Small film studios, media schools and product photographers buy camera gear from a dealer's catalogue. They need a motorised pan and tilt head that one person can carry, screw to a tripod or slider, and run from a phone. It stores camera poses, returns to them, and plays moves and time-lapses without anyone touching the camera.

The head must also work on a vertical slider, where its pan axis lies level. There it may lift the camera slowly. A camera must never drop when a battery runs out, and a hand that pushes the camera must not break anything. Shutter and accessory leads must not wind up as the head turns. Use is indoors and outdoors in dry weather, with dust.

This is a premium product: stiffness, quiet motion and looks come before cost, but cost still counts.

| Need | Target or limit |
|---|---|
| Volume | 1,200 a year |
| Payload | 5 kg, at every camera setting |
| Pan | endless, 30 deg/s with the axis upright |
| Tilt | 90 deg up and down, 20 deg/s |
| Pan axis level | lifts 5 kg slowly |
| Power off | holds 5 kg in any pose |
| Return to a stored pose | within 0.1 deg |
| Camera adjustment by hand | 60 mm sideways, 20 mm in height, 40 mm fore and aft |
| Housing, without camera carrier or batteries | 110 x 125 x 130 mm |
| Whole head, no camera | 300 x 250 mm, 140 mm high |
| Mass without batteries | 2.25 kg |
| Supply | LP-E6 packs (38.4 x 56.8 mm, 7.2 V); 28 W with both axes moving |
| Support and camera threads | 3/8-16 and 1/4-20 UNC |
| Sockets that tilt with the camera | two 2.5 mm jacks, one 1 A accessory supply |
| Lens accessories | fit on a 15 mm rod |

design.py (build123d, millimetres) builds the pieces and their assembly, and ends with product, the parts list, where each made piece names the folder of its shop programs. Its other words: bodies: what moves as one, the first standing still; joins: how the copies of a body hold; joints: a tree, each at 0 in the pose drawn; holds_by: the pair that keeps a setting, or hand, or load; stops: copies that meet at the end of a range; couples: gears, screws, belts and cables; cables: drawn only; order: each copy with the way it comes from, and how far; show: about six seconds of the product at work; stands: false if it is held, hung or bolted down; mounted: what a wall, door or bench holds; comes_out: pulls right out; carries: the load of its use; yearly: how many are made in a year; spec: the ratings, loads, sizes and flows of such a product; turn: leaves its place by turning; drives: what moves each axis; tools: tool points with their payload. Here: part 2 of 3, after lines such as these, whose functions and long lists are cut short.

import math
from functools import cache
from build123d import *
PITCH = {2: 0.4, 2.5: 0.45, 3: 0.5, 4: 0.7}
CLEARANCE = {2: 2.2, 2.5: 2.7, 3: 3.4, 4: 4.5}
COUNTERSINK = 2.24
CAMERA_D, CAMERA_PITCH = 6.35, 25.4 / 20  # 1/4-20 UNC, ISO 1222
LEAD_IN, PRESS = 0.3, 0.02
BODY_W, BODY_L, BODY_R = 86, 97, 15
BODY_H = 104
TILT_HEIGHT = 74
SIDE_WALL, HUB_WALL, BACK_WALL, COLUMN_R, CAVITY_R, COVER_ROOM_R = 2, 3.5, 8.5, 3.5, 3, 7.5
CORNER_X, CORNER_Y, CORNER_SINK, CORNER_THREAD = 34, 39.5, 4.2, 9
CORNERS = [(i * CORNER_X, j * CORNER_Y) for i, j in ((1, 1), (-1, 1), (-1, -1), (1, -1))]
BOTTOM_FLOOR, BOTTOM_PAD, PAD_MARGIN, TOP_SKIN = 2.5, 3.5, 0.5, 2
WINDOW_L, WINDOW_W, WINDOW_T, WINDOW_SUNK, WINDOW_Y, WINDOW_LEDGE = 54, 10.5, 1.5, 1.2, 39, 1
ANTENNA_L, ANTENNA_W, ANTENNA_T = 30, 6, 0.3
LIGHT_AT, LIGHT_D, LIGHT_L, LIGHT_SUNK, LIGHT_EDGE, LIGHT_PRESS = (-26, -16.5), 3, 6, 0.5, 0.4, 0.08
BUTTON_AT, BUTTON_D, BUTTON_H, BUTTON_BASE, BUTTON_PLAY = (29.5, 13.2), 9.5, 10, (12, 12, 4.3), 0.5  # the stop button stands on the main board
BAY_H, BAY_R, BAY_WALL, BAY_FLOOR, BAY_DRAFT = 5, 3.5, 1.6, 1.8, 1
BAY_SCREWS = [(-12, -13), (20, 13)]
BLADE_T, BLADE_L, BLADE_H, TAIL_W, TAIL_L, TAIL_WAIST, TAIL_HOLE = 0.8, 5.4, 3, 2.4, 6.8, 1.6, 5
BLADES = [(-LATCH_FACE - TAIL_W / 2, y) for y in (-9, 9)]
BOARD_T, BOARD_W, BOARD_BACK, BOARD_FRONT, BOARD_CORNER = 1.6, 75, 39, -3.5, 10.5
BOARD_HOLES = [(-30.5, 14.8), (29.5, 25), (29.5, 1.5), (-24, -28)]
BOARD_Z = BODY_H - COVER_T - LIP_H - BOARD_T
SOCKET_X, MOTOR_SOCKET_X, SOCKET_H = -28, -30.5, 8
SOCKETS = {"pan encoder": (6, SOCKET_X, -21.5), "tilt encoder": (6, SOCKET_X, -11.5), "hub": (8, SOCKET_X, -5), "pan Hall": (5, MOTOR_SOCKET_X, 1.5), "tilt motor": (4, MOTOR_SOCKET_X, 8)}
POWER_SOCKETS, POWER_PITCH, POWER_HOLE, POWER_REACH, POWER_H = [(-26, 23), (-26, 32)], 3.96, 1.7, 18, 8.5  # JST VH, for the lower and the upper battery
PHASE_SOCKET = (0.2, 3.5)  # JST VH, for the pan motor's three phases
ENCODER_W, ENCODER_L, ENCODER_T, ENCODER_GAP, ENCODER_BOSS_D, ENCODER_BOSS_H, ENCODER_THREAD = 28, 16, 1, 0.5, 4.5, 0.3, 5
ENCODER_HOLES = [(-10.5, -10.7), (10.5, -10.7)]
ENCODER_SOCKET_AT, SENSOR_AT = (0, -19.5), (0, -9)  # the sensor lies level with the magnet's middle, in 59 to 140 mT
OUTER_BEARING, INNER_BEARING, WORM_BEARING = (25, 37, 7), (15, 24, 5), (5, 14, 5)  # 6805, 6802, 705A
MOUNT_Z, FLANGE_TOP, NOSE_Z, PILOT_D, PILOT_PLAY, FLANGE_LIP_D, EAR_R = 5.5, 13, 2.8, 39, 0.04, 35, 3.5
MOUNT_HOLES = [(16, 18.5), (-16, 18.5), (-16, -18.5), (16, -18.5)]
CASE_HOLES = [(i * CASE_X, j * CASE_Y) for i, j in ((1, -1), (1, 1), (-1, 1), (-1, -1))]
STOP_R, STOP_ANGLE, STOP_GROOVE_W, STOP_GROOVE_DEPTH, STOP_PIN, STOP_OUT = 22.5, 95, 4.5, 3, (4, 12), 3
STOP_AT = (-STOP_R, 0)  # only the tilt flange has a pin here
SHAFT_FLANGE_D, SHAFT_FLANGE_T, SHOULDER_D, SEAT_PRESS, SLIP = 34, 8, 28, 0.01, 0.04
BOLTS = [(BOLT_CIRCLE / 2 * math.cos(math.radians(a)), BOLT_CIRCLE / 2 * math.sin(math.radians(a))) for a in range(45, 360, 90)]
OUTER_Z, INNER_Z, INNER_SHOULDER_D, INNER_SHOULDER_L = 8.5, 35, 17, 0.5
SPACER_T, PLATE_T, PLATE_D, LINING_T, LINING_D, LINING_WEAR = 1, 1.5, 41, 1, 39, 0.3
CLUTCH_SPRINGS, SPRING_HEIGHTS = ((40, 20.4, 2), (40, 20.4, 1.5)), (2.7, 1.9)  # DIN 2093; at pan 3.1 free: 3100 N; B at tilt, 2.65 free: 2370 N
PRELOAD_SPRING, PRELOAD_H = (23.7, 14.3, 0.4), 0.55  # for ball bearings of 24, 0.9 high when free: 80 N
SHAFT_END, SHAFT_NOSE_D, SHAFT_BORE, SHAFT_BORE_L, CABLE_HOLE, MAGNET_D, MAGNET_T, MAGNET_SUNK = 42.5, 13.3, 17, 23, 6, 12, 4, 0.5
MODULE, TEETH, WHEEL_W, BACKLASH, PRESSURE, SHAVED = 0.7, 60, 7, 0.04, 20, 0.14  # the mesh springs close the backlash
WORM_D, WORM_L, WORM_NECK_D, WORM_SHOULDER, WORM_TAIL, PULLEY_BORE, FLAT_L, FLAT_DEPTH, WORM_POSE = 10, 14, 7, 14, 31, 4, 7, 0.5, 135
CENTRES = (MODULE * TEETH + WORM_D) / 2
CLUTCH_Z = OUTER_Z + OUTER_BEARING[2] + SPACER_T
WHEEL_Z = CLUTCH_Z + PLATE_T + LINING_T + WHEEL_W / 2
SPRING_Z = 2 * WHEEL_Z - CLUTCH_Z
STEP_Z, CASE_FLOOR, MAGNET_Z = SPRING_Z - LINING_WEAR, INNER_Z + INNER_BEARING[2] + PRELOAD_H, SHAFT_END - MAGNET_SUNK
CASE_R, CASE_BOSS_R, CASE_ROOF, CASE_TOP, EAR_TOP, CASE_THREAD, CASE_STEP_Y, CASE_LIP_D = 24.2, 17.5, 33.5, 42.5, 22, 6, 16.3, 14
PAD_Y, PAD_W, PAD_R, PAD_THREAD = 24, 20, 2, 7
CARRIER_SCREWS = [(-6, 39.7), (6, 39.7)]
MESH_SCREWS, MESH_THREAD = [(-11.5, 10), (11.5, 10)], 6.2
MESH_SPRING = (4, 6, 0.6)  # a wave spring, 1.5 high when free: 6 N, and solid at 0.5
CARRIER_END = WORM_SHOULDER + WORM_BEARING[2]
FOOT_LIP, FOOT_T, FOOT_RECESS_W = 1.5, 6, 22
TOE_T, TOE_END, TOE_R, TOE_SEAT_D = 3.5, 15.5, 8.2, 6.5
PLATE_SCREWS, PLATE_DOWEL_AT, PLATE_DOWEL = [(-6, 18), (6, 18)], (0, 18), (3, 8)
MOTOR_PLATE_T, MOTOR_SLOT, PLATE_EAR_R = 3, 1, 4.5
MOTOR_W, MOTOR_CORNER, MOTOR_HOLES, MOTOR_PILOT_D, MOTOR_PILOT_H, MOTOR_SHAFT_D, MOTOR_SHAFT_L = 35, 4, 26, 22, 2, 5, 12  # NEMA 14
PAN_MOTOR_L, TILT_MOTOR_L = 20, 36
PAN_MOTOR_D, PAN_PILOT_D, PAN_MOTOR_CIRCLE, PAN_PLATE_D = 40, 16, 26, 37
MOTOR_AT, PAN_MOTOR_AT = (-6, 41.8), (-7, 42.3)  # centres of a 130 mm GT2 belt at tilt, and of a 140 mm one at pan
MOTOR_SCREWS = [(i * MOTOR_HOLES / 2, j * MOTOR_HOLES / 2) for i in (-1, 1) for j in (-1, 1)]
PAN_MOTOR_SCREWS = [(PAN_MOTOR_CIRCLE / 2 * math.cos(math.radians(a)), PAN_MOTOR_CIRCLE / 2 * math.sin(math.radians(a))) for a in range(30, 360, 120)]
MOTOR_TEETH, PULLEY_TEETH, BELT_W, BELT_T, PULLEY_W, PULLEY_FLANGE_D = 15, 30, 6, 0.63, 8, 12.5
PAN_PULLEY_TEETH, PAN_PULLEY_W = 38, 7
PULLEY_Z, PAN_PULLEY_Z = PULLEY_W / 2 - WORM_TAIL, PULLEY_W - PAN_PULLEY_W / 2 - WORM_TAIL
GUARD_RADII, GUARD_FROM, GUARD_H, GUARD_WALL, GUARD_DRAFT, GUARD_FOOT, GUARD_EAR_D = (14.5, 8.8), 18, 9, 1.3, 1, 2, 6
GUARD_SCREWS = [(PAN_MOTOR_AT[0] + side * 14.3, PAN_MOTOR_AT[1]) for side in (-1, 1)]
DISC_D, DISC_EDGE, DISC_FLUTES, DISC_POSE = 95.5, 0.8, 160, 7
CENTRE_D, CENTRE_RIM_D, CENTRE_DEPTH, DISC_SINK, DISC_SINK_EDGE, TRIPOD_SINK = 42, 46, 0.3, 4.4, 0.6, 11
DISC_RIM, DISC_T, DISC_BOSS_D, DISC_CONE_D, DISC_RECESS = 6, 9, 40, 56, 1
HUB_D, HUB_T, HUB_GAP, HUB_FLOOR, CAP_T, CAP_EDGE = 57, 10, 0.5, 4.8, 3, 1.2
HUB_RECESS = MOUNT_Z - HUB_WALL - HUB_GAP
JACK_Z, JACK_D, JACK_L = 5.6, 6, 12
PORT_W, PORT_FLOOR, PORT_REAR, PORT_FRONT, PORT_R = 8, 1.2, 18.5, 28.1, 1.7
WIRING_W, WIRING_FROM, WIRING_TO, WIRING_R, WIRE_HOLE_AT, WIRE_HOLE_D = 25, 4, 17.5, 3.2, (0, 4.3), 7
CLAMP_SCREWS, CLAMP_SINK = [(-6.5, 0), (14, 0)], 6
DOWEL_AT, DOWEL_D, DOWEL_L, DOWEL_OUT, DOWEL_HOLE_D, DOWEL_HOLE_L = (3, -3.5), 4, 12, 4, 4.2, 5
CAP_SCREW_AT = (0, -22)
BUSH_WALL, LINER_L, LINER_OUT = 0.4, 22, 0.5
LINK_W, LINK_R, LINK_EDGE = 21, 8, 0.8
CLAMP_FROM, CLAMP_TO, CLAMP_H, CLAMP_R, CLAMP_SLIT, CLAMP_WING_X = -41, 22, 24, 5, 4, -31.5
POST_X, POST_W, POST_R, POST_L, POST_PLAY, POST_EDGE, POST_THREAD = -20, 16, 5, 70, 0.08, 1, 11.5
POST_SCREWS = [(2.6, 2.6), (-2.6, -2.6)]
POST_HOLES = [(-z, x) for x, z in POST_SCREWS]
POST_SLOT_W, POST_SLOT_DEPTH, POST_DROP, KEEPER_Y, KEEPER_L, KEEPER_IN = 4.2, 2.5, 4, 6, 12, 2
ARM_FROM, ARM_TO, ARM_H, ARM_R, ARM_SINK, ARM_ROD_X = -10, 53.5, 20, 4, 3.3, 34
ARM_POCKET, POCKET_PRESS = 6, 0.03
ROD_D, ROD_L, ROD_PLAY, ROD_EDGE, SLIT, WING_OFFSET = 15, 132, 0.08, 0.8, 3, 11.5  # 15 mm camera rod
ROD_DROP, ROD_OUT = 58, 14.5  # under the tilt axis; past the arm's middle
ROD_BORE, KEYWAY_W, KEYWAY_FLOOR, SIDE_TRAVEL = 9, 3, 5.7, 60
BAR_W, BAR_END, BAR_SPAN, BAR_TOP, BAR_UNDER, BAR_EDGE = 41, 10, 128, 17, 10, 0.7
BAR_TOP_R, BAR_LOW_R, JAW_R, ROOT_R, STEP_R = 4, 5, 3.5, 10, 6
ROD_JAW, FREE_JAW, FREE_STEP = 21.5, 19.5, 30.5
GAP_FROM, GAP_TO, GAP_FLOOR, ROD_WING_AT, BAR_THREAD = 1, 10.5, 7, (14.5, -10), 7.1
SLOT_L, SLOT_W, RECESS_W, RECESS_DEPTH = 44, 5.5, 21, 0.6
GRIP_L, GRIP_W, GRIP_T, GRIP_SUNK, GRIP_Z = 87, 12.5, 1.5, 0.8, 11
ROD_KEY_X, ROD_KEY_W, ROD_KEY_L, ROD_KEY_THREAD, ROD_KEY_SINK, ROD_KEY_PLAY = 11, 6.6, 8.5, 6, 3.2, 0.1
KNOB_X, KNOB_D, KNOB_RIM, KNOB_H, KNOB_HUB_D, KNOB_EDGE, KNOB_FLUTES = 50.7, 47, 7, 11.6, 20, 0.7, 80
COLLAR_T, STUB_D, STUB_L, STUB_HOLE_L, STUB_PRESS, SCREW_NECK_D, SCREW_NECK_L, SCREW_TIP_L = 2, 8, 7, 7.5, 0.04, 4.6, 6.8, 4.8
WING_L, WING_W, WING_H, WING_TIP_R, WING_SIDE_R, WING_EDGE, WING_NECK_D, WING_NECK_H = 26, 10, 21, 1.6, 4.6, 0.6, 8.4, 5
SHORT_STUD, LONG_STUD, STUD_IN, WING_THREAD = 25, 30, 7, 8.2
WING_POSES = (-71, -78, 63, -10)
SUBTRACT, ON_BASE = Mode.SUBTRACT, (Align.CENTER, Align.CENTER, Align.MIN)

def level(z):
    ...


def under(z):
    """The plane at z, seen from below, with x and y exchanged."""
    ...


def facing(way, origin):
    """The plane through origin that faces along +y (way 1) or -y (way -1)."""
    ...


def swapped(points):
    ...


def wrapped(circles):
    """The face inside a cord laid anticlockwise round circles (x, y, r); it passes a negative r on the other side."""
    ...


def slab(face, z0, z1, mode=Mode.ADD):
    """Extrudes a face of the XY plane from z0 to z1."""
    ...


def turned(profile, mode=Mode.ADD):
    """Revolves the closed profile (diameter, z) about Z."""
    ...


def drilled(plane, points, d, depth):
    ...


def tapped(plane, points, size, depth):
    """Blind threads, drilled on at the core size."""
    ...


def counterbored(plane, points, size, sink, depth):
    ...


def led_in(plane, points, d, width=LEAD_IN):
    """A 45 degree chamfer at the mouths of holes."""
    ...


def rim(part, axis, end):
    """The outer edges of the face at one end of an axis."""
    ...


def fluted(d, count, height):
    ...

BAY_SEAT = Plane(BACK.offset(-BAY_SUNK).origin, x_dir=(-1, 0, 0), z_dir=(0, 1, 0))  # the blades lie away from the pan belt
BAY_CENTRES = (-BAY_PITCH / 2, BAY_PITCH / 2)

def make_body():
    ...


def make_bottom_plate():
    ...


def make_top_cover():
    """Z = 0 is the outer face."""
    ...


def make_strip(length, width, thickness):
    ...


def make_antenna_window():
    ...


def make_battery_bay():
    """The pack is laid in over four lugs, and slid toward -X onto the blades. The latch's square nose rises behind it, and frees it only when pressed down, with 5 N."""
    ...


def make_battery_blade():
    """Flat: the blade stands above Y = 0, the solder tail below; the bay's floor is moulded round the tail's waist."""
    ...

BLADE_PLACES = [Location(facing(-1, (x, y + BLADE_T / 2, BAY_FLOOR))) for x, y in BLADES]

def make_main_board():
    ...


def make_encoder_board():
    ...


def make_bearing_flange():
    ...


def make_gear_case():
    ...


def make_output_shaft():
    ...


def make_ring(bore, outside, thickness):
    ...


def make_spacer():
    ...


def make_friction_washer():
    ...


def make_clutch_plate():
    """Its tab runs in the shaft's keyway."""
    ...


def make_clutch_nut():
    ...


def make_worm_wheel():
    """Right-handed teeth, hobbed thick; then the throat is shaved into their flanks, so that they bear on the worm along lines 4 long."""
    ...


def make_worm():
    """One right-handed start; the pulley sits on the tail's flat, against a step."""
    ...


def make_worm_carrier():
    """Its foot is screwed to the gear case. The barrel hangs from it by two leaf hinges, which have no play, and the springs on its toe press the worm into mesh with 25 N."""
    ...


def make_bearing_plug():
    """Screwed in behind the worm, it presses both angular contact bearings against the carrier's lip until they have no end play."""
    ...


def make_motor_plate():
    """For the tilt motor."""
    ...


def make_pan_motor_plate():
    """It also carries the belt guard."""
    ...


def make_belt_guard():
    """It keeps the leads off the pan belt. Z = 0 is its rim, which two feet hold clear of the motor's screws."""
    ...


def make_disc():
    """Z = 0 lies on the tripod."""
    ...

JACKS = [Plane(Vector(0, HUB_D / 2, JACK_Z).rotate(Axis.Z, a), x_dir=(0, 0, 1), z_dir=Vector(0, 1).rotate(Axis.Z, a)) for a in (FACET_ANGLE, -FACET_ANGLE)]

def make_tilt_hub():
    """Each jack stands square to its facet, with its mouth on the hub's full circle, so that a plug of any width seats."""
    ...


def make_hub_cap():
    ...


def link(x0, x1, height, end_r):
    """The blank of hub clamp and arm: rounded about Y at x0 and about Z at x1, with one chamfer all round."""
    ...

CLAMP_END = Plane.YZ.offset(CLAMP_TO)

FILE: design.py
KEEPER_SUNK = CLAMP_TO - POST_X - POST_W / 2 + KEEPER_IN - KEEPER_L


def make_hub_clamp():
    """A set screw, deep in its end, runs in the post's slot and keeps a loosened cradle from falling out."""
    top, base, jaw = level(LINK_W / 2), under(-LINK_W / 2), (LINK_W - CLAMP_SLIT) / 2
    with BuildPart() as clamp:
        add(link(CLAMP_FROM, CLAMP_TO, CLAMP_H, CLAMP_R))
        with BuildSketch(Plane.XZ):
            with Locations((POST_X, 0)):
                RectangleRounded(POST_W + POST_PLAY, POST_W + POST_PLAY, POST_R)
                Rectangle(-CLAMP_FROM, CLAMP_SLIT, align=(Align.MAX, Align.CENTER))
        extrude(amount=CLAMP_H, both=True, mode=SUBTRACT)
        drilled(top, [(CLAMP_WING_X, 0)], 4, LINK_W)
        drilled(top, [(CLAMP_WING_X, 0)], CLEARANCE[4], jaw)
        counterbored(top, CLAMP_SCREWS, 4, CLAMP_SINK, LINK_W)
        drilled(base, swapped([DOWEL_AT]), DOWEL_HOLE_D, DOWEL_HOLE_L)
        drilled(CLAMP_END, [(KEEPER_Y, 0)], 4, CLAMP_TO - POST_X)
        drilled(CLAMP_END, [(KEEPER_Y, 0)], CLEARANCE[4], KEEPER_SUNK)
    return clamp.part


RISE = ROD_DROP + CAP_SCREW_AT[1] - ARM_H / 2 - 2.75  # until the arm meets the head of the cap's screw
KEEPER_Z = ROD_DROP + KEEPER_Y - ARM_H / 2 + ARM_POCKET  # along the post


def post_slot():
    """In one face only, so that the post goes in one way round; its upper end stops the post."""
    low, high = KEEPER_Z - RISE - 0.5, KEEPER_Z + POST_DROP - (POST_SLOT_W - 4) / 2
    return Plane.YZ.offset(POST_W / 2 - POST_SLOT_DEPTH) * SlotCenterPoint((0, (low + high) / 2), (0, high), POST_SLOT_W)


def make_post():
    """Z = 0 stands in the arm."""
    slot = post_slot()
    with BuildPart() as post:
        with BuildSketch():
            RectangleRounded(POST_W, POST_W, POST_R)
        extrude(amount=POST_L)
        chamfer(rim(post, Axis.Z, -1), POST_EDGE)
        chamfer(rim(post, Axis.Z, 0), LEAD_IN)
        tapped(under(0), POST_HOLES, 3, POST_THREAD)
        extrude(slot, amount=POST_SLOT_DEPTH, mode=SUBTRACT)
    return post.part


def post_seat():
    return RectangleRounded(POST_W - POCKET_PRESS, POST_W - POCKET_PRESS, POST_R - POCKET_PRESS / 2)


def make_arm():
    """The origin lies on the post's axis. The post is pressed into the square pocket, which is gauged to grip it by 0.01 to 0.05, so that the arm cannot twist on it."""
    low, wing, seat = facing(-1, (0, -ARM_H / 2, 0)), [(ARM_ROD_X + WING_OFFSET, 0)], post_seat()
    with BuildPart() as arm:
        add(link(ARM_FROM, ARM_TO, ARM_H, ARM_R))
        with BuildSketch(facing(1, (0, ARM_H / 2, 0))):
            add(seat)
        extrude(amount=-ARM_POCKET, mode=SUBTRACT)
        chamfer(arm.faces().sort_by(Axis.Y)[-1].inner_wires()[0].edges(), LEAD_IN)
        with BuildSketch(), Locations((ARM_ROD_X, 0)):
            Circle(ROD_D / 2)
            Rectangle(ARM_TO, SLIT, align=(Align.MIN, Align.CENTER))
        extrude(amount=LINK_W, both=True, mode=SUBTRACT)
        led_in(level(LINK_W / 2), [(ARM_ROD_X, 0)], ROD_D)
        counterbored(low, POST_SCREWS, 3, ARM_SINK, ARM_H)
        drilled(low, wing, 4, ARM_H)
        drilled(low, wing, CLEARANCE[4], ARM_H / 2)
    return arm.part


ROD_KEY_Z = (GAP_FROM + GAP_TO) / 2
BAR_Z = ROD_L - BAR_W / 2  # the bar's middle, along the rod
KEYWAY = (BAR_Z + ROD_KEY_Z - ROD_KEY_L / 2 - SIDE_TRAVEL + 0.2, BAR_Z + ROD_KEY_Z + ROD_KEY_L / 2 - 0.2)


def rod_keyway():
    """Its ends stop the bar."""
    return Plane.YZ.offset(KEYWAY_FLOOR) * SlotCenterPoint((0, sum(KEYWAY) / 2), (0, KEYWAY[0]), KEYWAY_W)


def make_rod():
    keyway = rod_keyway()
    with BuildPart() as rod:
        Cylinder((ROD_D - ROD_PLAY) / 2, ROD_L, align=ON_BASE)
        chamfer(rod.edges().filter_by(GeomType.CIRCLE), ROD_EDGE)
        drilled(level(ROD_L), [(0, 0)], ROD_BORE, ROD_L)
        for end in (under(0), level(ROD_L)):
            led_in(end, [(0, 0)], ROD_BORE)
        extrude(keyway, amount=ROD_D, mode=SUBTRACT)
    return rod.part


def bar_outline():
    """The bar's side: the rod's block at the origin, the plate, and the block for a second rod."""
    left, right, low, jaw, step = -BAR_END, BAR_SPAN + BAR_END, -BAR_END, BAR_SPAN - FREE_JAW, BAR_SPAN - FREE_STEP
    run = math.sqrt((2 * STEP_R) ** 2 - (2 * STEP_R - BAR_UNDER + GAP_FLOOR) ** 2)
    return wrapped([(left + BAR_LOW_R, low + BAR_LOW_R, BAR_LOW_R), (ROD_JAW - JAW_R, low + JAW_R, JAW_R), (ROD_JAW + ROOT_R, BAR_UNDER - ROOT_R, -ROOT_R),
                    (step, BAR_UNDER - STEP_R, -STEP_R), (step + run, GAP_FLOOR + STEP_R, STEP_R), (BAR_SPAN + 2, GAP_FLOOR, 0), (BAR_SPAN + 2, -SLIT / 2, 0), (jaw, -SLIT / 2, 0),
                    (jaw + JAW_R, low + JAW_R, JAW_R), (right - BAR_LOW_R, low + BAR_LOW_R, BAR_LOW_R),
                    (right - BAR_TOP_R, BAR_TOP - BAR_TOP_R, BAR_TOP_R), (left + BAR_TOP_R, BAR_TOP - BAR_TOP_R, BAR_TOP_R)])


BAR_MIDDLE = BAR_SPAN / 2
FREE_WING_AT = (BAR_SPAN - WING_OFFSET, 0)


def make_camera_bar():
    top, low = facing(1, (0, BAR_TOP, 0)), facing(-1, (0, -BAR_END, 0))
    with BuildPart() as bar:
        with BuildSketch():
            add(bar_outline())
            with Locations((0, 0), (BAR_SPAN, 0)):
                Circle(ROD_D / 2, mode=SUBTRACT)
        extrude(amount=BAR_W / 2, both=True)
        chamfer(bar.edges().group_by(Axis.Z)[0] + bar.edges().group_by(Axis.Z)[-1], BAR_EDGE)
        with Locations((0, GAP_FLOOR, GAP_TO)):
            Box(2 * (ROD_JAW + ROOT_R), BAR_W, GAP_TO - GAP_FROM, align=(Align.CENTER, Align.MAX, Align.MAX), mode=SUBTRACT)
            Box(ROD_JAW + ROOT_R, GAP_FLOOR + SLIT / 2, BAR_W, align=(Align.MIN, Align.MAX, Align.MAX), mode=SUBTRACT)
        with BuildSketch(facing(-1, (BAR_MIDDLE, BAR_UNDER, 0))):
            SlotCenterToCenter(SLOT_L, RECESS_W)
        extrude(amount=-RECESS_DEPTH, mode=SUBTRACT)
        with BuildSketch(top), Locations((BAR_MIDDLE, -GRIP_Z), (BAR_MIDDLE, GRIP_Z)):
            SlotOverall(GRIP_L, GRIP_W)
        extrude(amount=-GRIP_SUNK, mode=SUBTRACT)
        with BuildSketch(top), Locations((BAR_MIDDLE, 0)):
            SlotCenterToCenter(SLOT_L, SLOT_W)
            with Locations((SLOT_L / 2, 0)):
                Circle(CAMERA_D / 2)  # 1/4-20: the camera screw is screwed through here, and is then captive
        extrude(amount=BAR_UNDER - BAR_TOP, mode=SUBTRACT)
        counterbored(top, [(ROD_KEY_X, -ROD_KEY_Z)], 3, ROD_KEY_SINK, BAR_TOP - GAP_FLOOR)
        drilled(low, [ROD_WING_AT, FREE_WING_AT], CLEARANCE[4], BAR_END)
        tapped(facing(-1, (0, GAP_FLOOR, 0)), [ROD_WING_AT, FREE_WING_AT], 4, BAR_THREAD)
    return bar.part


TONGUE = KEYWAY_W - ROD_KEY_PLAY
ROD_KEY_H, TONGUE_X = GAP_FLOOR + TONGUE / 2, KEYWAY_FLOOR + 0.2 - ROD_KEY_X


def make_rod_key():
    """Z = 0 bears on the bar; the tongue runs in the rod's keyway."""
    with BuildPart() as key:
        Box(ROD_KEY_W, ROD_KEY_L, ROD_KEY_H, align=(Align.CENTER, Align.CENTER, Align.MAX))
        with Locations((0, 0, -ROD_KEY_H)):
            Box(-TONGUE_X, ROD_KEY_L, TONGUE, align=(Align.MAX, Align.CENTER, Align.MIN))
        tapped(level(0), [(0, 0)], 3, ROD_KEY_THREAD)
    return key.part


def make_grip_pad():
    return make_strip(GRIP_L, GRIP_W, GRIP_T)


def camera_screw_profile():
    stub, c, tip = STUB_D + STUB_PRESS, LEAD_IN, SCREW_NECK_L + SCREW_TIP_L
    ramp = (CAMERA_D - SCREW_NECK_D) / 2
    return [(stub - 2 * c, -COLLAR_T - STUB_L), (stub, c - COLLAR_T - STUB_L), (stub, -COLLAR_T), (KNOB_HUB_D, -COLLAR_T), (KNOB_HUB_D, 0), (SCREW_NECK_D, 0),
            (SCREW_NECK_D, SCREW_NECK_L), (CAMERA_D, SCREW_NECK_L), (CAMERA_D, tip - ramp), (SCREW_NECK_D, tip)]


def make_camera_screw():
    """Z = 0 bears in the bar's recess; the tip is 1/4-20 UNC."""
    profile = camera_screw_profile()
    with BuildPart() as screw:
        turned([(0, profile[0][1]), *profile, (0, profile[-1][1])])
    return screw.part


def make_camera_knob():
    c = KNOB_EDGE
    with BuildPart() as knob:
        turned([(0, 0), (KNOB_D - 2 * c, 0), (KNOB_D, c), (KNOB_D, KNOB_RIM - c), (KNOB_D - 2 * c, KNOB_RIM), (KNOB_HUB_D, KNOB_RIM), (KNOB_HUB_D, KNOB_H), (0, KNOB_H)])
        drilled(level(KNOB_H), [(0, 0)], STUB_D, STUB_HOLE_L)
        led_in(level(KNOB_H), [(0, 0)], STUB_D)
        fluted(KNOB_D, KNOB_FLUTES, KNOB_RIM)
    return knob.part


def wing_outline():
    tip, side = WING_L / 2 - WING_TIP_R, WING_W / 2 - WING_SIDE_R
    return wrapped([(tip, 0, WING_TIP_R), (0, side, WING_SIDE_R), (-tip, 0, WING_TIP_R), (0, -side, WING_SIDE_R)])


def make_wing_knob():
    """Z = 0 bears on the clamp's jaw."""
    with BuildPart() as wing:
        slab(wing_outline(), WING_NECK_H, WING_H)
        chamfer(rim(wing, Axis.Z, -1), WING_EDGE)
        Cylinder(WING_NECK_D / 2, WING_NECK_H, align=ON_BASE)
        tapped(under(0), [(0, 0)], 4, WING_THREAD)
    return wing.part


# ---- Bought parts

def hex_socket(z, across, depth):
    slab(Face(Wire.make_polygon([Vector(across / math.sqrt(3), 0).rotate(Axis.Z, a) for a in range(0, 360, 60)])), z - depth, z, SUBTRACT)


def shank(d, length):
    return [(d, 0.12 * d - length), (0.76 * d, -length), (0, -length)]


@cache
def make_cap_screw(d, length):
    head, key = {2: (3.8, 1.5), 2.5: (4.5, 2), 3: (5.5, 2.5), 4: (7, 3)}[d]
    with BuildPart() as screw:
        turned([(0, d), (0.9 * head, d), (head, 0.9 * d), (head, 0), (d, 0), *shank(d, length)])
        hex_socket(d, key, 0.55 * d)
    return screw.part


@cache
def make_countersunk_screw(d, length):
    head = COUNTERSINK * d
    with BuildPart() as screw:
        turned([(0, 0), (head, 0), (d, (d - head) / 2), *shank(d, length)])
        hex_socket(0, {2: 1.3, 2.5: 1.5, 3: 2}[d], 0.44 * d)
    return screw.part


def make_button_screw(length):
    with BuildPart() as screw:
        turned([(0, 1.65), (2.6, 1.65), (5.2, 0.66), (5.7, 0.25), (5.7, 0), (3, 0), *shank(3, length)])
        hex_socket(1.65, 2, 1)
    return screw.part


def make_set_screw(d, length):
    with BuildPart() as screw:
        turned([(0, 0), (d, 0), *shank(d, length)])
        hex_socket(0, d / 2, d / 2)
    return screw.part


def make_dowel(d, length):
    with BuildPart() as dowel:
        Cylinder(d / 2, length, align=ON_BASE)
        chamfer(dowel.edges().filter_by(GeomType.CIRCLE), d / 10)
    return dowel.part


def make_bearing(sizes):
    """The inner ring, and the outer ring with balls and shields."""
    bore, outside, width = sizes
    split, c = bore + 0.32 * (outside - bore), LEAD_IN
    with BuildPart() as inner:
        turned([(split, 0), (bore + 2 * c, 0), (bore, c), (bore, width - c), (bore + 2 * c, width), (split, width)])
    with BuildPart() as outer:
        turned([(split + 0.1, 0), (outside - 2 * c, 0), (outside, c), (outside, width - c), (outside - 2 * c, width), (split + 0.1, width)])
    return inner.part, outer.part


def make_disc_spring(sizes, height):
    """At its fitted height."""
    outside, bore, thickness = sizes
    with BuildPart() as spring:
        turned([(outside, 0), (outside, thickness), (bore, height), (bore, height - thickness)])
    return spring.part


ROTOR_D, LEAD_BOSS = 17, (2, 6, 4)


def make_stator(length):
    """The face is Z = 0, and the lead leaves the boss at +X."""
    with BuildPart() as stator:
        with BuildSketch() as frame:
            Rectangle(MOTOR_W, MOTOR_W)
            chamfer(frame.vertices(), MOTOR_CORNER)
        extrude(amount=-length)
        Cylinder(MOTOR_PILOT_D / 2, MOTOR_PILOT_H, align=ON_BASE)
        with Locations((MOTOR_W / 2, 0, 1 - length)):
            Box(*LEAD_BOSS, align=(Align.MIN, Align.CENTER, Align.MIN))
        drilled(level(MOTOR_PILOT_H), [(0, 0)], MOTOR_SHAFT_D + 0.06, length + MOTOR_PILOT_H)
        drilled(level(-4), [(0, 0)], ROTOR_D + 0.4, length - 8)
        drilled(level(0), MOTOR_SCREWS, 3, 4.5)
    return stator.part


def flatted(d, z0, z1):
    """What a 5 mm shaft's flat takes away."""
    return Solid.make_box(d, d, z1 - z0, Plane((d / 2 - FLAT_DEPTH, -d / 2, z0)))


def make_rotor(length):
    d = MOTOR_SHAFT_D
    with BuildPart() as rotor:
        turned([(0, 0.5 - length), (d, 0.5 - length), (d, 4.05 - length), (ROTOR_D, 4.05 - length), (ROTOR_D, -4.05), (d, -4.05), (d, MOTOR_SHAFT_L), (0, MOTOR_SHAFT_L)])
        add(flatted(d, MOTOR_PLATE_T + 0.5, MOTOR_SHAFT_L), mode=SUBTRACT)
    return rotor.part


PAN_CORE_D, PAN_CORE_Z, PAN_BELL_D, PAN_AIR_GAP, PAN_LEAD_BOSS = 33, (-14, -6), 38, 0.3, (2.4, 10, 4)


def make_pan_stator():
    """A flat brushless motor: the wound core stands on its face, Z = 0, and a fixed can covers the bell. The leads leave the boss at +X."""
    bore, can, length, (back, front) = MOTOR_SHAFT_D + 0.06, PAN_BELL_D + 2 * PAN_AIR_GAP, PAN_MOTOR_L, PAN_CORE_Z
    with BuildPart() as stator:
        turned([(bore, MOTOR_PILOT_H), (PAN_PILOT_D, MOTOR_PILOT_H), (PAN_PILOT_D, 0), (PAN_MOTOR_D, 0), (PAN_MOTOR_D, -length), (bore, -length), (bore, 1 - length),
                (can, 1 - length), (can, -5), (PAN_PILOT_D, -5), (PAN_PILOT_D, front), (PAN_CORE_D, front), (PAN_CORE_D, back), (PAN_PILOT_D, back),
                (PAN_PILOT_D, 3.55 - length), (bore, 3.55 - length)])
        with Locations((can / 2, 0, 1 - length)):
            Box(PAN_LEAD_BOSS[0] + (PAN_MOTOR_D - can) / 2, *PAN_LEAD_BOSS[1:], align=(Align.MIN, Align.CENTER, Align.MIN))
        drilled(level(0), PAN_MOTOR_SCREWS, 3, 4.5)
    return stator.part


def make_pan_rotor():
    """The bell with its magnets, on the shaft."""
    d, floor, inside, front = MOTOR_SHAFT_D, 1.5 - PAN_MOTOR_L, PAN_CORE_D + 2 * PAN_AIR_GAP, PAN_CORE_Z[1]
    with BuildPart() as rotor:
        turned([(0, floor - 1), (d, floor - 1), (d, floor), (PAN_BELL_D, floor), (PAN_BELL_D, front), (inside, front), (inside, floor + 2), (d, floor + 2),
                (d, MOTOR_SHAFT_L), (0, MOTOR_SHAFT_L)])
        add(flatted(d, MOTOR_PLATE_T + 0.5, MOTOR_SHAFT_L), mode=SUBTRACT)
    return rotor.part


pulley_r = lambda teeth: teeth / math.pi - 0.254  # GT2


def toothed(teeth, width):
    Cylinder(pulley_r(teeth), width)
    with PolarLocations(pulley_r(teeth) - 0.15, teeth):
        Cylinder(0.58, width, mode=SUBTRACT)


def make_motor_pulley():
    """It slides on and is fixed with retaining compound, which spares the motor's bearings a press; the flat carries the torque."""
    d = MOTOR_SHAFT_D + SLIP
    with BuildPart() as pulley:
        toothed(MOTOR_TEETH, PULLEY_W - 1.2)
        with Locations((0, 0, 0.3 - PULLEY_W / 2), (0, 0, PULLEY_W / 2 - 0.3)):
            Cylinder(PULLEY_FLANGE_D / 2, 0.6)
        Cylinder(d / 2, PULLEY_W, mode=SUBTRACT)
        add(flatted(d, -PULLEY_W / 2, PULLEY_W / 2) & Solid.make_cylinder(d / 2, PULLEY_W, level(-PULLEY_W / 2)))
    return pulley.part


def make_worm_pulley(teeth, width):
    with BuildPart() as pulley:
        toothed(teeth, width)
        Cylinder(PULLEY_BORE / 2, width, mode=SUBTRACT)
        drilled(Plane.YZ.offset(pulley_r(teeth)), [(0, 0)], 3, pulley_r(teeth))
    return pulley.part


def make_belt(teeth, motor_at):
    loop = lambda more: wrapped([(0, 0, pulley_r(teeth) + more), (*motor_at, pulley_r(MOTOR_TEETH) + more)])
    with BuildPart() as belt:
        slab(loop(BELT_T), -BELT_W / 2, BELT_W / 2)
        slab(loop(0), -BELT_W / 2, BELT_W / 2, SUBTRACT)
    return belt.part


@cache
def make_board_socket(pins):
    """A JST PH header with its plug; it hangs from Z = 0."""
    with BuildPart() as socket:
        Box(2 * pins + 1.9, 4.5, 6, align=(Align.CENTER, Align.CENTER, Align.MAX))
        Box(2 * pins + 1, 3.4, SOCKET_H, align=(Align.CENTER, Align.CENTER, Align.MAX))
    return socket.part


def make_power_socket(pins):
    """A JST VH side header with its plug toward +X; it hangs from Z = 0, with its pins at X = 0."""
    with BuildPart() as socket:
        with Locations((-1.3, 0)):
            Box(7.5, pins * POWER_PITCH, POWER_H, align=(Align.MIN, Align.CENTER, Align.MAX))
        with Locations((0, 0, -POWER_H)):
            Box(POWER_REACH, pins * POWER_PITCH, POWER_H - 0.3, align=(Align.MIN, Align.CENTER, Align.MIN))
    return socket.part


def make_encoder_socket():
    """A JST SH side header with its plug toward -Y."""
    with BuildPart() as socket:
        Box(8, 4.3, 2.9, align=ON_BASE)
        with Locations((0, -2, 0.3)):
            Box(7, 4, 2.4, align=ON_BASE)
    return socket.part


def make_antenna():
    with BuildPart() as antenna:
        Box(ANTENNA_L, ANTENNA_W, ANTENNA_T, align=(Align.CENTER, Align.CENTER, Align.MAX))
    return antenna.part


def make_jack():
    """A 2.5 mm jack socket, for a plug of 11.5; its mouth is Z = 0."""
    with BuildPart() as jack:
        Cylinder(JACK_D / 2 - 0.03, JACK_L, align=(Align.CENTER, Align.CENTER, Align.MAX))
        drilled(level(0), [(0, 0)], 2.6, JACK_L - 0.4)
    return jack.part


def make_module_socket():
    """A keyed four-way socket; it stands on Z = 0 with its rear at Y = 0."""
    length, height = PORT_FRONT - PORT_REAR, HUB_T - PORT_FLOOR - 0.05
    with BuildPart() as socket:
        Box(PORT_W - 0.06, length, height, align=(Align.CENTER, Align.MIN, Align.MIN))
        fillet(socket.edges().filter_by(Axis.Z).group_by(Axis.Y)[0], PORT_R)
        with BuildSketch(facing(1, (0, length, height / 2))):
            Rectangle(6.2, 4.6)
            Rectangle(3, 7.2)
        extrude(amount=2 - length, mode=SUBTRACT)
    return socket.part


def make_stop_button():
    """A push button on its switch; it stands on Z = 0."""
    with BuildPart() as button:
        Box(*BUTTON_BASE, align=ON_BASE)
        Cylinder(BUTTON_D / 2, BUTTON_H, align=ON_BASE)
    return button.part


def make_light_pipe():
    with BuildPart() as pipe:
        Cylinder((LIGHT_D + LIGHT_PRESS) / 2, LIGHT_L, align=ON_BASE)
    return pipe.part


# ---- Places

PAN_Z = BODY_L / 2
HUB_Z = BODY_L + HUB_GAP
LINK_Z = HUB_Z + HUB_T + CAP_T + LINK_W / 2
ROD_AT = (POST_X + ARM_ROD_X, TILT_HEIGHT - ROD_DROP)

HEAD = Location(facing(1, (0, 0, PAN_Z)))
PAN = HEAD * Pos(0, 0, BOTTOM_PAD - MOUNT_Z)
TILT = Location(Plane((0, TILT_HEIGHT, HUB_Z + HUB_RECESS), x_dir=(0, 1, 0), z_dir=(0, 0, -1)))
DRIVES = (PAN, TILT)
SHAFTS = (PAN * Rot(0, 0, -DISC_POSE), TILT)
WORM = Location(Plane((0, CENTRES, WHEEL_Z), x_dir=(0, 1, 0), z_dir=(1, 0, 0)))
WORMS = [drive * WORM for drive in DRIVES]
WORM_SHAFTS = [worm * Rot(0, 0, WORM_POSE) for worm in WORMS]
FLIP = Rot(180, 0, 0)
MOTORS = [worm * Pos(*centre, -CARRIER_END) * FLIP * Rot(0, 0, 180) for worm, centre in zip(WORMS, (PAN_MOTOR_AT, MOTOR_AT))]
BELT_LEVELS = (PAN_PULLEY_Z, PULLEY_Z)
WORM_PULLEYS = [shaft * Pos(0, 0, z) for shaft, z in zip(WORM_SHAFTS, BELT_LEVELS)]
GUARD = WORMS[0] * Pos(0, 0, -CARRIER_END - MOTOR_PLATE_T - GUARD_FOOT)
ENCODERS = [drive * Pos(0, 0, CASE_TOP + ENCODER_BOSS_H) for drive in DRIVES]
DISC = SHAFTS[0] * Pos(0, 0, DISC_RECESS - DISC_T)
BAYS = [HEAD * Location(BAY_SEAT) * Pos(0, centre) for centre in BAY_CENTRES]
BOARD = HEAD * Pos(0, 0, BOARD_Z)
PHASE_PLUG = BOARD * Pos(*PHASE_SOCKET) * Rot(0, 0, 180)

WINDOW = HEAD * Pos(0, WINDOW_Y, BODY_H - WINDOW_SUNK)
HUB = Pos(0, TILT_HEIGHT, HUB_Z)
CLAMP = Pos(0, TILT_HEIGHT, LINK_Z)
ARM = Pos(POST_X, ROD_AT[1], LINK_Z)
ROD = Pos(*ROD_AT, LINK_Z - ROD_OUT)
BAR = ROD * Pos(0, 0, BAR_Z)
up = lambda x, y, z: Location(facing(1, (x, y, z)))
down = lambda x, y, z: Location(facing(-1, (x, y, z)))
CAMERA_SCREW = BAR * up(KNOB_X, BAR_UNDER + RECESS_DEPTH, 0)
WINGS = [place * Rot(0, 0, -pose if k else pose) for k, (place, pose) in enumerate(zip(
    (CLAMP * Pos(CLAMP_WING_X, 0, LINK_W / 2), ARM * down(ARM_ROD_X + WING_OFFSET, -ARM_H / 2, 0),
     BAR * down(ROD_WING_AT[0], -BAR_END, ROD_WING_AT[1]), BAR * down(FREE_WING_AT[0], -BAR_END, FREE_WING_AT[1])), WING_POSES))]


def each(places, z=0.0, points=((0, 0),), turn=Location()):
    """A place at each point of each frame."""
    return [place * Pos(x, y, z) * turn for place in places for x, y in points]


if __name__ == "__main__":
    outer_inner, outer_outer = make_bearing(OUTER_BEARING)
    inner_inner, inner_outer = make_bearing(INNER_BEARING)
    worm_inner, worm_outer = make_bearing(WORM_BEARING)
    copies = lambda piece, places: [place * piece for place in places]
    stacked = lambda places, *heights: [place * Pos(0, 0, z) for place in places for z in heights]
    sockets = lambda pins: [BOARD * Pos(x, y) * make_board_socket(pins) for n, x, y in SOCKETS.values() if n == pins]
    on_toes = lambda y: [drive * up(x, PAD_Y + TOE_T + y, z) for drive in DRIVES for x, z in MESH_SCREWS]
    plate_z, lining_z = -CARRIER_END - MOTOR_PLATE_T, CLUTCH_Z + PLATE_T
    assembly = Compound(children=[
        DISC * make_disc(),  # Disc-1
        HEAD * make_body(),  # Body-1
        HEAD * make_bottom_plate(),  # Bottom plate-1
        HEAD * Pos(0, 0, BODY_H) * make_top_cover(),  # Top cover-1
        WINDOW * make_antenna_window(),  # Antenna window-1
        WINDOW * make_antenna(),  # Antenna-1
        HEAD * Pos(*LIGHT_AT, BODY_H - LIGHT_SUNK - LIGHT_L) * make_light_pipe(),  # Light pipe-1
        *copies(make_cap_screw(4, 10), each([HEAD], CORNER_SINK, CORNERS, FLIP) + each([HEAD], BODY_H - CORNER_SINK, CORNERS)),  # Corner screw
        *copies(make_battery_bay(), BAYS),  # Battery bay
        *copies(make_battery_blade(), [bay * place for bay in BAYS for place in BLADE_PLACES]),  # Battery blade
        *copies(make_countersunk_screw(2, 5), each(BAYS, BAY_FLOOR, BAY_SCREWS)),  # Bay screw
        BOARD * make_main_board(),  # Main board-1
        BOARD * Pos(*BUTTON_AT, BOARD_T) * make_stop_button(),  # Stop button-1
        *copies(make_power_socket(2), each([BOARD], 0, POWER_SOCKETS)),  # Battery connector
        PHASE_PLUG * make_power_socket(3),  # Phase connector-1
        *sockets(5),  # Hall connector
        *sockets(4),  # Motor connector
        *sockets(6),  # Sensor connector
        *sockets(8),  # Hub connector
        *copies(make_cap_screw(2.5, 6), each([BOARD], 0, BOARD_HOLES, FLIP)),  # Board screw
        *copies(make_bearing_flange(), DRIVES),  # Bearing flange
        *copies(make_countersunk_screw(3, 10), each([PAN], MOUNT_Z - BOTTOM_PAD, MOUNT_HOLES, FLIP) + each([TILT], MOUNT_Z - HUB_WALL, MOUNT_HOLES, FLIP)),  # Mounting screw
        TILT * Pos(*STOP_AT, MOUNT_Z - HUB_WALL - STOP_OUT) * make_dowel(*STOP_PIN),  # Stop pin-1
        *copies(outer_outer, each(DRIVES, OUTER_Z)),  # Main bearing outer ring
        *copies(outer_inner, each(SHAFTS, OUTER_Z)),  # Main bearing inner ring
        *copies(make_output_shaft(), SHAFTS),  # Output shaft
        *copies(make_spacer(), each(SHAFTS, CLUTCH_Z - SPACER_T)),  # Spacer
        *copies(make_clutch_plate(), stacked(SHAFTS, CLUTCH_Z, SPRING_Z - PLATE_T)),  # Clutch plate
        *copies(make_friction_washer(), stacked(SHAFTS, lining_z, WHEEL_Z + WHEEL_W / 2)),  # Friction washer
        *copies(make_worm_wheel(), each(DRIVES, WHEEL_Z, turn=Rot(0, 0, WORM_POSE / TEETH))),  # Worm wheel
        SHAFTS[0] * Pos(0, 0, SPRING_Z) * make_disc_spring(CLUTCH_SPRINGS[0], SPRING_HEIGHTS[0]),  # Pan clutch spring-1
        SHAFTS[1] * Pos(0, 0, SPRING_Z) * make_disc_spring(CLUTCH_SPRINGS[1], SPRING_HEIGHTS[1]),  # Tilt clutch spring-1
        *copies(make_clutch_nut(), [shaft * Pos(0, 0, SPRING_Z + height) for shaft, height in zip(SHAFTS, SPRING_HEIGHTS)]),  # Clutch nut
        *copies(inner_outer, each(DRIVES, INNER_Z)),  # End bearing outer ring
        *copies(inner_inner, each(SHAFTS, INNER_Z)),  # End bearing inner ring
        *copies(make_disc_spring(PRELOAD_SPRING, PRELOAD_H), each(DRIVES, CASE_FLOOR - PRELOAD_H)),  # Preload spring
        *copies(make_ring(CABLE_HOLE, MAGNET_D, MAGNET_T), each(SHAFTS, MAGNET_Z)),  # Encoder magnet
        *copies(make_gear_case(), DRIVES),  # Gear case
        *copies(make_countersunk_screw(2.5, 12), each(DRIVES, MOUNT_Z, CASE_HOLES, FLIP)),  # Case screw
        *copies(make_encoder_board(), ENCODERS),  # Encoder board
        *copies(make_encoder_socket(), each(ENCODERS, ENCODER_T, [ENCODER_SOCKET_AT])),  # Encoder connector
        *copies(make_cap_screw(2, 5), each(ENCODERS, ENCODER_T, ENCODER_HOLES)),  # Encoder screw
        *copies(make_worm_carrier(), WORMS),  # Worm carrier
        *copies(make_cap_screw(3, 12), [drive * up(x, PAD_Y + FOOT_T, z) for drive in DRIVES for x, z in CARRIER_SCREWS]),  # Carrier screw
        *copies(make_ring(*MESH_SPRING), on_toes(0)),  # Mesh spring
        *copies(make_button_screw(10), on_toes(MESH_SPRING[2])),  # Mesh screw
        *copies(make_bearing_plug(), each(WORMS, CARRIER_END)),  # Bearing plug
        *copies(make_worm(), WORM_SHAFTS),  # Worm
        *copies(worm_outer, stacked(WORMS, -CARRIER_END, WORM_SHOULDER)),  # Worm bearing outer ring
        *copies(worm_inner, stacked(WORMS, -CARRIER_END, WORM_SHOULDER)),  # Worm bearing inner ring
        WORMS[0] * Pos(0, 0, plate_z) * make_pan_motor_plate(),  # Pan motor plate-1
        WORMS[1] * Pos(0, 0, plate_z) * make_motor_plate(),  # Motor plate-1
        *copies(make_dowel(*PLATE_DOWEL), each(WORMS, plate_z, [PLATE_DOWEL_AT])),  # Plate dowel
        *copies(make_countersunk_screw(3, 8), each(WORMS, plate_z, PLATE_SCREWS, FLIP)),  # Plate screw
        MOTORS[0] * make_pan_stator(),  # Pan motor-1
        MOTORS[0] * make_pan_rotor(),  # Pan rotor-1
        MOTORS[1] * make_stator(TILT_MOTOR_L),  # Tilt motor-1
        MOTORS[1] * make_rotor(TILT_MOTOR_L),  # Tilt rotor-1
        *copies(make_button_screw(6), each(MOTORS[1:], MOTOR_PLATE_T, MOTOR_SCREWS) + each(MOTORS[:1], MOTOR_PLATE_T, PAN_MOTOR_SCREWS)),  # Motor screw
        *copies(make_motor_pulley(), [face * Pos(0, 0, -z - CARRIER_END) for face, z in zip(MOTORS, BELT_LEVELS)]),  # Motor pulley
        WORM_PULLEYS[0] * make_worm_pulley(PAN_PULLEY_TEETH, PAN_PULLEY_W),  # Pan worm pulley-1
        WORM_PULLEYS[1] * make_worm_pulley(PULLEY_TEETH, PULLEY_W),  # Worm pulley-1
        *copies(make_set_screw(3, 6), each(WORM_PULLEYS, 0, [(PULLEY_BORE / 2 - FLAT_DEPTH + 6, 0)], Rot(0, 90, 0))),  # Pulley set screw
        WORMS[0] * Pos(0, 0, PAN_PULLEY_Z) * make_belt(PAN_PULLEY_TEETH, PAN_MOTOR_AT),  # Pan belt-1
        WORMS[1] * Pos(0, 0, PULLEY_Z) * make_belt(PULLEY_TEETH, MOTOR_AT),  # Belt-1
        GUARD * make_belt_guard(),  # Belt guard-1
        *copies(make_cap_screw(2.5, 6), each([GUARD], -GUARD_WALL, GUARD_SCREWS, FLIP)),  # Guard screw
        *copies(make_cap_screw(4, 8), each([DISC], DISC_SINK, BOLTS, FLIP) + each([HUB], HUB_FLOOR, BOLTS)),  # Flange screw
        HUB * make_tilt_hub(),  # Tilt hub-1
        *copies(make_jack(), [HUB * Location(mouth) for mouth in JACKS]),  # Jack socket
        HUB * Pos(0, PORT_REAR, PORT_FLOOR) * make_module_socket(),  # Module socket-1
        HUB * Pos(*WIRE_HOLE_AT, HUB_RECESS) * make_ring(WIRE_HOLE_D - 2 * BUSH_WALL, WIRE_HOLE_D - SLIP, HUB_FLOOR - HUB_RECESS),  # Cable bush-1
        TILT * Pos(0, 0, MAGNET_Z + MAGNET_T + LINER_OUT - LINER_L) * make_ring(CABLE_HOLE - 2 * BUSH_WALL, CABLE_HOLE - SLIP, LINER_L),  # Cable liner-1
        HUB * Pos(*DOWEL_AT, HUB_T + CAP_T + DOWEL_OUT - DOWEL_L) * make_dowel(DOWEL_D, DOWEL_L),  # Dowel-1
        HUB * Pos(0, 0, HUB_T) * make_hub_cap(),  # Hub cap-1
        HUB * Pos(*CAP_SCREW_AT, HUB_T + CAP_T) * make_cap_screw(3, 8),  # Cap screw-1
        CLAMP * make_hub_clamp(),  # Hub clamp-1
        *copies(make_cap_screw(4, 25), each([CLAMP], LINK_W / 2 - CLAMP_SINK, CLAMP_SCREWS)),  # Clamp screw
        CLAMP * Location(CLAMP_END) * Pos(KEEPER_Y, 0, -KEEPER_SUNK) * make_set_screw(4, KEEPER_L),  # Post keeper-1
        ARM * up(0, ARM_H / 2 - ARM_POCKET, 0) * make_post(),  # Post-1
        ARM * make_arm(),  # Arm-1
        *copies(make_cap_screw(3, 20), [ARM * down(x, ARM_SINK - ARM_H / 2, z) for x, z in POST_SCREWS]),  # Arm screw
        ROD * make_rod(),  # Rod-1
        BAR * make_camera_bar(),  # Camera bar-1
        BAR * up(ROD_KEY_X, GAP_FLOOR, ROD_KEY_Z) * make_rod_key(),  # Rod key-1
        BAR * up(ROD_KEY_X, BAR_TOP - ROD_KEY_SINK, ROD_KEY_Z) * make_cap_screw(3, 12),  # Key screw-1
        *copies(make_grip_pad(), [BAR * up(BAR_MIDDLE, BAR_TOP - GRIP_SUNK, side * GRIP_Z) for side in (-1, 1)]),  # Grip pad
        CAMERA_SCREW * make_camera_screw(),  # Camera screw-1
        CAMERA_SCREW * Pos(0, 0, -COLLAR_T - KNOB_H) * make_camera_knob(),  # Camera knob-1
        *copies(make_wing_knob(), WINGS),  # Wing knob
        *copies(make_set_screw(4, SHORT_STUD), each(WINGS[:2], STUD_IN - SHORT_STUD, turn=FLIP)),  # Short stud
        *copies(make_set_screw(4, LONG_STUD), each(WINGS[2:], STUD_IN - LONG_STUD, turn=FLIP)),  # Long stud
    ])

# ---- The product

def at(place, x=0.0, y=0.0, z=0.0):
    return [round(v, 3) for v in (place * Pos(x, y, z)).position]


def way(place, x, y, z):
    return [round(b - a, 3) for a, b in zip(at(place), at(place, x, y, z))]


def named(piece, *numbers):
    return [f"{piece}-{n}" for n in numbers]


def of_drive(k, **counts):
    """The copies in cartridge k (1 pan, 2 tilt), from each piece's count in one cartridge."""
    return [f"{piece.replace('_', ' ')}-{n}" for piece, count in counts.items() for n in range((k - 1) * count + 1, k * count + 1)]


def made(name, material="aluminium 6061-T6", finish="black anodised aluminium", **more):
    return {name: {"folder": name.lower().replace(" ", "_"), "material": material, "finish": finish, **more}}


def bought(name, what, finish="stainless steel", **more):
    return {name: {"bought": what, "finish": finish, **more}}


def thread(d, pitch, start, end, male=False):
    return {"male": male, "d": d, "pitch": pitch, "from": list(start), "to": list(end)}


def motor(axis, name, screws, grams):
    holes = [thread(3, PITCH[3], (x, y, 0), (x, y, -4.5)) for x, y in screws]
    return {**bought(f"{axis} motor", name, "blackened steel", grams=0.8 * grams, threads=holes), **bought(f"{axis} rotor", name, "steel", grams=0.2 * grams)}


def worm_pulley(name, teeth, width, grams):
    return bought(name, f"hubless GT2 pulley, {teeth} teeth, {width} wide, 4 mm bore", "aluminium", material="aluminium 6061-T6", grams=grams,
                  threads=[thread(3, PITCH[3], (pulley_r(teeth), 0, 0), (PULLEY_BORE / 2, 0, 0))])


def bearing(name, what, grams):
    return {**bought(f"{name} outer ring", what, "steel", grams=0.65 * grams), **bought(f"{name} inner ring", what, "steel", grams=0.35 * grams)}


def clutch_spring(k):
    return f"{AXES[k - 1].title()} clutch spring-1"


def on_shaft(k):
    return [clutch_spring(k), *of_drive(k, Output_shaft=1, Main_bearing_inner_ring=1, End_bearing_inner_ring=1, Spacer=1, Clutch_plate=2, Friction_washer=2,
                                        Clutch_nut=1, Encoder_magnet=1, Flange_screw=4)]


def in_housing(k):
    return [PLATES[k - 1], BELTS[k - 1], *MOTOR_FIXINGS[k - 1], *of_drive(
        k, Bearing_flange=1, Mounting_screw=4, Main_bearing_outer_ring=1, End_bearing_outer_ring=1, Gear_case=1, Case_screw=4, Encoder_board=1,
        Encoder_connector=1, Encoder_screw=2, Worm_carrier=1, Carrier_screw=2, Mesh_spring=2, Mesh_screw=2, Worm_bearing_outer_ring=2,
        Plate_dowel=1, Plate_screw=2, Preload_spring=1, Bearing_plug=1, Battery_bay=1, Battery_blade=2, Bay_screw=2, Corner_screw=4, Board_screw=2)]


def cartridge_joins(k):
    joins = [[f"Main bearing outer ring-{k}", f"Bearing flange-{k}", "press"], [f"Main bearing inner ring-{k}", f"Output shaft-{k}", "press"],
             [f"End bearing inner ring-{k}", f"Output shaft-{k}", "press"], [f"Encoder magnet-{k}", f"Output shaft-{k}", "glue"],
             [f"Encoder connector-{k}", f"Encoder board-{k}", "solder"], [f"Motor pulley-{k}", f"{AXES[k - 1].title()} rotor-1", "glue"],
             [f"Clutch nut-{k}", f"Output shaft-{k}", "glue"], [f"Bearing plug-{k}", f"Worm carrier-{k}", "glue"], [f"Plate dowel-{k}", f"Worm carrier-{k}", "press"]]
    return joins + [[ring, f"Worm-{k}", "press"] for ring in of_drive(k, Worm_bearing_inner_ring=2)]


def put(names, source=None, travel=30):
    step = {"put": [names] if isinstance(names, str) else names}
    return {**step, "from": source, "travel": travel} if source else step


def cartridge_steps(k):
    """Builds cartridge k on the bench, with its motor and belt; it is greased, run in and set there."""
    axis, drive = AXES[k - 1], DRIVES[k - 1]
    inward, outward, side, belt, far = (way(drive, *v) for v in ((0, 0, 1), (0, 0, -1), (0, 1, 0), (-1, 0, 0), (1, 0, 0)))
    rings = lambda name, n: [f"{name} outer ring-{n}", f"{name} inner ring-{n}"]
    stack = [f"Spacer-{k}", f"Clutch plate-{2 * k - 1}", f"Friction washer-{2 * k - 1}", f"Worm wheel-{k}", f"Friction washer-{2 * k}", f"Clutch plate-{2 * k}",
             clutch_spring(k), f"Clutch nut-{k}"]
    return [
        {"group": f"{axis} worm", "steps": [put(f"Worm-{k}"), put(rings("Worm bearing", 2 * k - 1), belt), put(rings("Worm bearing", 2 * k), far)]},
        {"group": f"{axis} carrier", "steps": [put(f"Worm carrier-{k}"), put(f"Plate dowel-{k}", belt, 10), put(f"@{axis} worm", far, 60), put(f"Bearing plug-{k}", far, 10),
                                               put(PULLEYS[k - 1], belt, 12), put(f"Pulley set screw-{k}", way(WORM_SHAFTS[k - 1], 1, 0, 0), 10)]},
        {"group": f"{axis} encoder", "steps": [put(f"Encoder board-{k}"), put(f"Encoder connector-{k}", inward, 10)]},
        {"group": f"{axis} motor", "steps": [put(PLATES[k - 1]), put([f"{axis.title()} motor-1", f"{axis.title()} rotor-1"], far),
                                             put(MOTOR_FIXINGS[k - 1], belt, 15), put(f"Motor pulley-{k}", belt, 15)]},
        {"group": f"{axis} cartridge", "steps": [
            put(f"Bearing flange-{k}"), put(rings("Main bearing", k), inward), put(f"Output shaft-{k}", outward, 50), *(put(name, inward, 35) for name in stack),
            put(rings("End bearing", k), inward), put(f"Encoder magnet-{k}", inward, 10), put(f"Preload spring-{k}", inward, 10), put(f"Gear case-{k}", inward, 40),
            put(of_drive(k, Case_screw=4), outward, 20), put(f"@{axis} encoder", inward, 10), put(of_drive(k, Encoder_screw=2), inward, 10),
            put(f"@{axis} carrier", side, 20), put(of_drive(k, Carrier_screw=2), side, 15), put(of_drive(k, Mesh_spring=2), side, 10), put(of_drive(k, Mesh_screw=2), side, 15),
            # The belt is a closed loop, slipped over both pulleys with the motor slid in
            put(f"@{axis} motor", belt, 45), put(of_drive(k, Plate_screw=2), belt, 15), {"put": [BELTS[k - 1]], "in_place": "wound"}]}]


def lead(finish, *points, d):
    """A cable through (place, direction) on the housing, or (body, place, direction)."""
    return {"d": d, "finish": finish, "through": [list(p) if len(p) == 3 else ["housing", *p] for p in points]}


def plug(name, shift=0.0):
    _, x, y = SOCKETS[name]
    return [at(BOARD, x + shift, y, -SOCKET_H), UP]


def service_loop(z, top, bottom, x=-34.5, r=4.5):
    """Hangs in the free corner beside the tilt gear case, as (place, direction, across)."""
    return [([x + r, top, z], DOWN, OUTWARD), ([x, bottom, z], LEFT, OUTWARD), ([x - r, bottom + 3 * r, z], UP, OUTWARD)]


def ribbon(socket, d, *points):
    """One core for each way of the socket, side by side through (place, direction, across)."""
    ways = SOCKETS[socket][0]
    core = lambda k: [([p + k * (d + 0.1) * a for p, a in zip(place, across)], heading) for place, heading, across in points]
    return [lead(f"{colour} PVC", *core(k - (ways - 1) / 2), plug(socket, 2 * k + 1 - ways), d=d)
            for k, colour in enumerate(COLOURS[:ways])]


def pan_boss(across):
    """Where a core leaves the pan motor."""
    return at(MOTORS[0], (PAN_MOTOR_D + PAN_LEAD_BOSS[0]) / 2, across, 1 + PAN_LEAD_BOSS[2] - PAN_MOTOR_L)


def phase_lead(k):
    """22 AWG, from the pan motor in a loop outside its Hall cores' to way k of the phase plug."""
    start, z = pan_boss(1.7 * k - 4), 47.8 + 1.7 * k
    end = at(PHASE_PLUG, POWER_REACH, (k - 1) * POWER_PITCH, -POWER_H / 2)
    return lead(f"{COLOURS[k + 2]} PVC", (start, LEFT), ([-20, *start[1:]], LEFT), ([-26.5, 50, z], DOWN), ([-26.5, 35, z], DOWN), ([-33.2, 28.3, z], LEFT), ([-39.9, 35, z], UP),
                ([-39.9, 64, z], UP), ([end[0] - 5, end[1] - 5, end[2]], UP), (end, RIGHT), d=1.5)


def hub_core(k):
    """From a socket in the hub down the hollow tilt shaft to way k of the main board's plug: two ways a jack, and four between them for the module."""
    jack = k < 2 or k > 5
    across, row = (k % 4 - 1.5, -0.5) if jack else (k - 3.5, 0.5)
    y, low = TILT_HEIGHT + across, at(TILT, z=MAGNET_Z + MAGNET_T + LINER_OUT)[2]
    start = [(at(HUB, across, PORT_REAR, JACK_Z + 1), DOWN), (at(HUB, across, 9, JACK_Z + 1), DOWN)]
    if jack:
        mouth = HUB * Location(JACKS[k > 5])
        start = [(at(mouth, 2.2 - abs(across), math.copysign(1.9, -across), -JACK_L), way(mouth, 0, 0, -1))]
    loop = [([x, height, z + 0.9 * (k - 3.5)], heading) for (x, height, z), heading, _ in service_loop(56.5, 62, 38)]
    return lead(f"{COLOURS[k]} PVC", *(("hub", *point) for point in start),
                ("hub", at(HUB, across, WIRE_HOLE_AT[1] + row, HUB_RECESS), INWARD), ("hub", at(HUB, -row, across, -18), INWARD),
                ([-row, y, low], INWARD), ([-5, y, low - 3.6 + row], LEFT), ([-20, y - 1, low - 3 + row], LEFT), *loop, plug("hub", 2 * k - 7), d=0.8)


def battery_lead(bay, blade):
    """20 AWG, from a blade's tail to the bay's plug. Its slack lies flat behind the tilt motor: in a bow for the lower bay, in a hanging loop for the upper."""
    layer, wall, bend, drop = 2 * (1 - bay) + blade, BACK_WALL + 1.1, 7, 5
    start = at(BAYS[bay], BLADES[blade][0] + TAIL_W / 2, BLADES[blade][1], BAY_FLOOR - TAIL_L + 1)
    (x, y), height = POWER_SOCKETS[bay], BOARD_Z - POWER_H / 2
    end = at(BOARD, x + POWER_REACH, y + (0.5 - blade) * POWER_PITCH, -POWER_H / 2)
    swerve, z = 2.5 + 2 * layer, wall + 2 * layer
    if bay:
        rise, low = swerve + bend, start[1] - drop
        r = (start[0] - rise) / 2
        slack = [(start, DOWN), ([start[0], low, wall], DOWN), ([rise + r, low - r, (wall + z) / 2], LEFT), ([rise, low, z], UP), ([rise, height - bend, z], UP)]
    else:
        rise = 27
        tack = [] if blade else [([10, start[1] + 12, wall], UP)]
        slack = [(start, LEFT), *tack, ([6, 56, z], UP), ([rise, height - bend, z], UP), ([rise - bend, height, z], LEFT)]
    slant = 2 * math.atan2(end[2] - z, swerve - end[0])
    middle = [(swerve + end[0]) / 2, height, (z + end[2]) / 2], [-math.cos(slant), 0, math.sin(slant)]
    return lead(("red PVC", "black PVC")[blade], *slack, ([swerve, height, z], LEFT), middle, (end, LEFT), d=1.8)


AXES = ("pan", "tilt")
COLOURS = ("black", "red", "green", "blue", "yellow", "white", "orange", "grey")
RIGHT, LEFT, UP, DOWN, OUTWARD, INWARD = [1, 0, 0], [-1, 0, 0], [0, 1, 0], [0, -1, 0], [0, 0, 1], [0, 0, -1]
PLATES, PULLEYS, BELTS = ("Pan motor plate-1", "Motor plate-1"), ("Pan worm pulley-1", "Worm pulley-1"), ("Pan belt-1", "Belt-1")
MOTOR_FIXINGS = (named("Motor screw", 5, 6, 7), named("Motor screw", 1, 2, 3, 4))
CONNECTORS = [*named("Battery connector", 1, 2), "Phase connector-1", "Hall connector-1", "Motor connector-1", *named("Sensor connector", 1, 2), "Hub connector-1"]
STUDS = [*named("Short stud", 1, 2), *named("Long stud", 1, 2)]
wing_screw = lambda k: [f"Wing knob-{k}", STUDS[k - 1]]
encoder_plug = lambda k: at(ENCODERS[k], ENCODER_SOCKET_AT[0], ENCODER_SOCKET_AT[1] - 4, ENCODER_T + 1.5)
BALANCE = (ROD_JAW + KNOB_D / 2 - KNOB_X, BAR_SPAN - FREE_JAW - KNOB_D / 2 - KNOB_X)
TILT_STOP = STOP_ANGLE + math.degrees((STOP_GROOVE_W - STOP_PIN[0]) / 2 / STOP_R)

product = {
    "name": "Motorised pan and tilt camera head",
    "yearly": 1200,
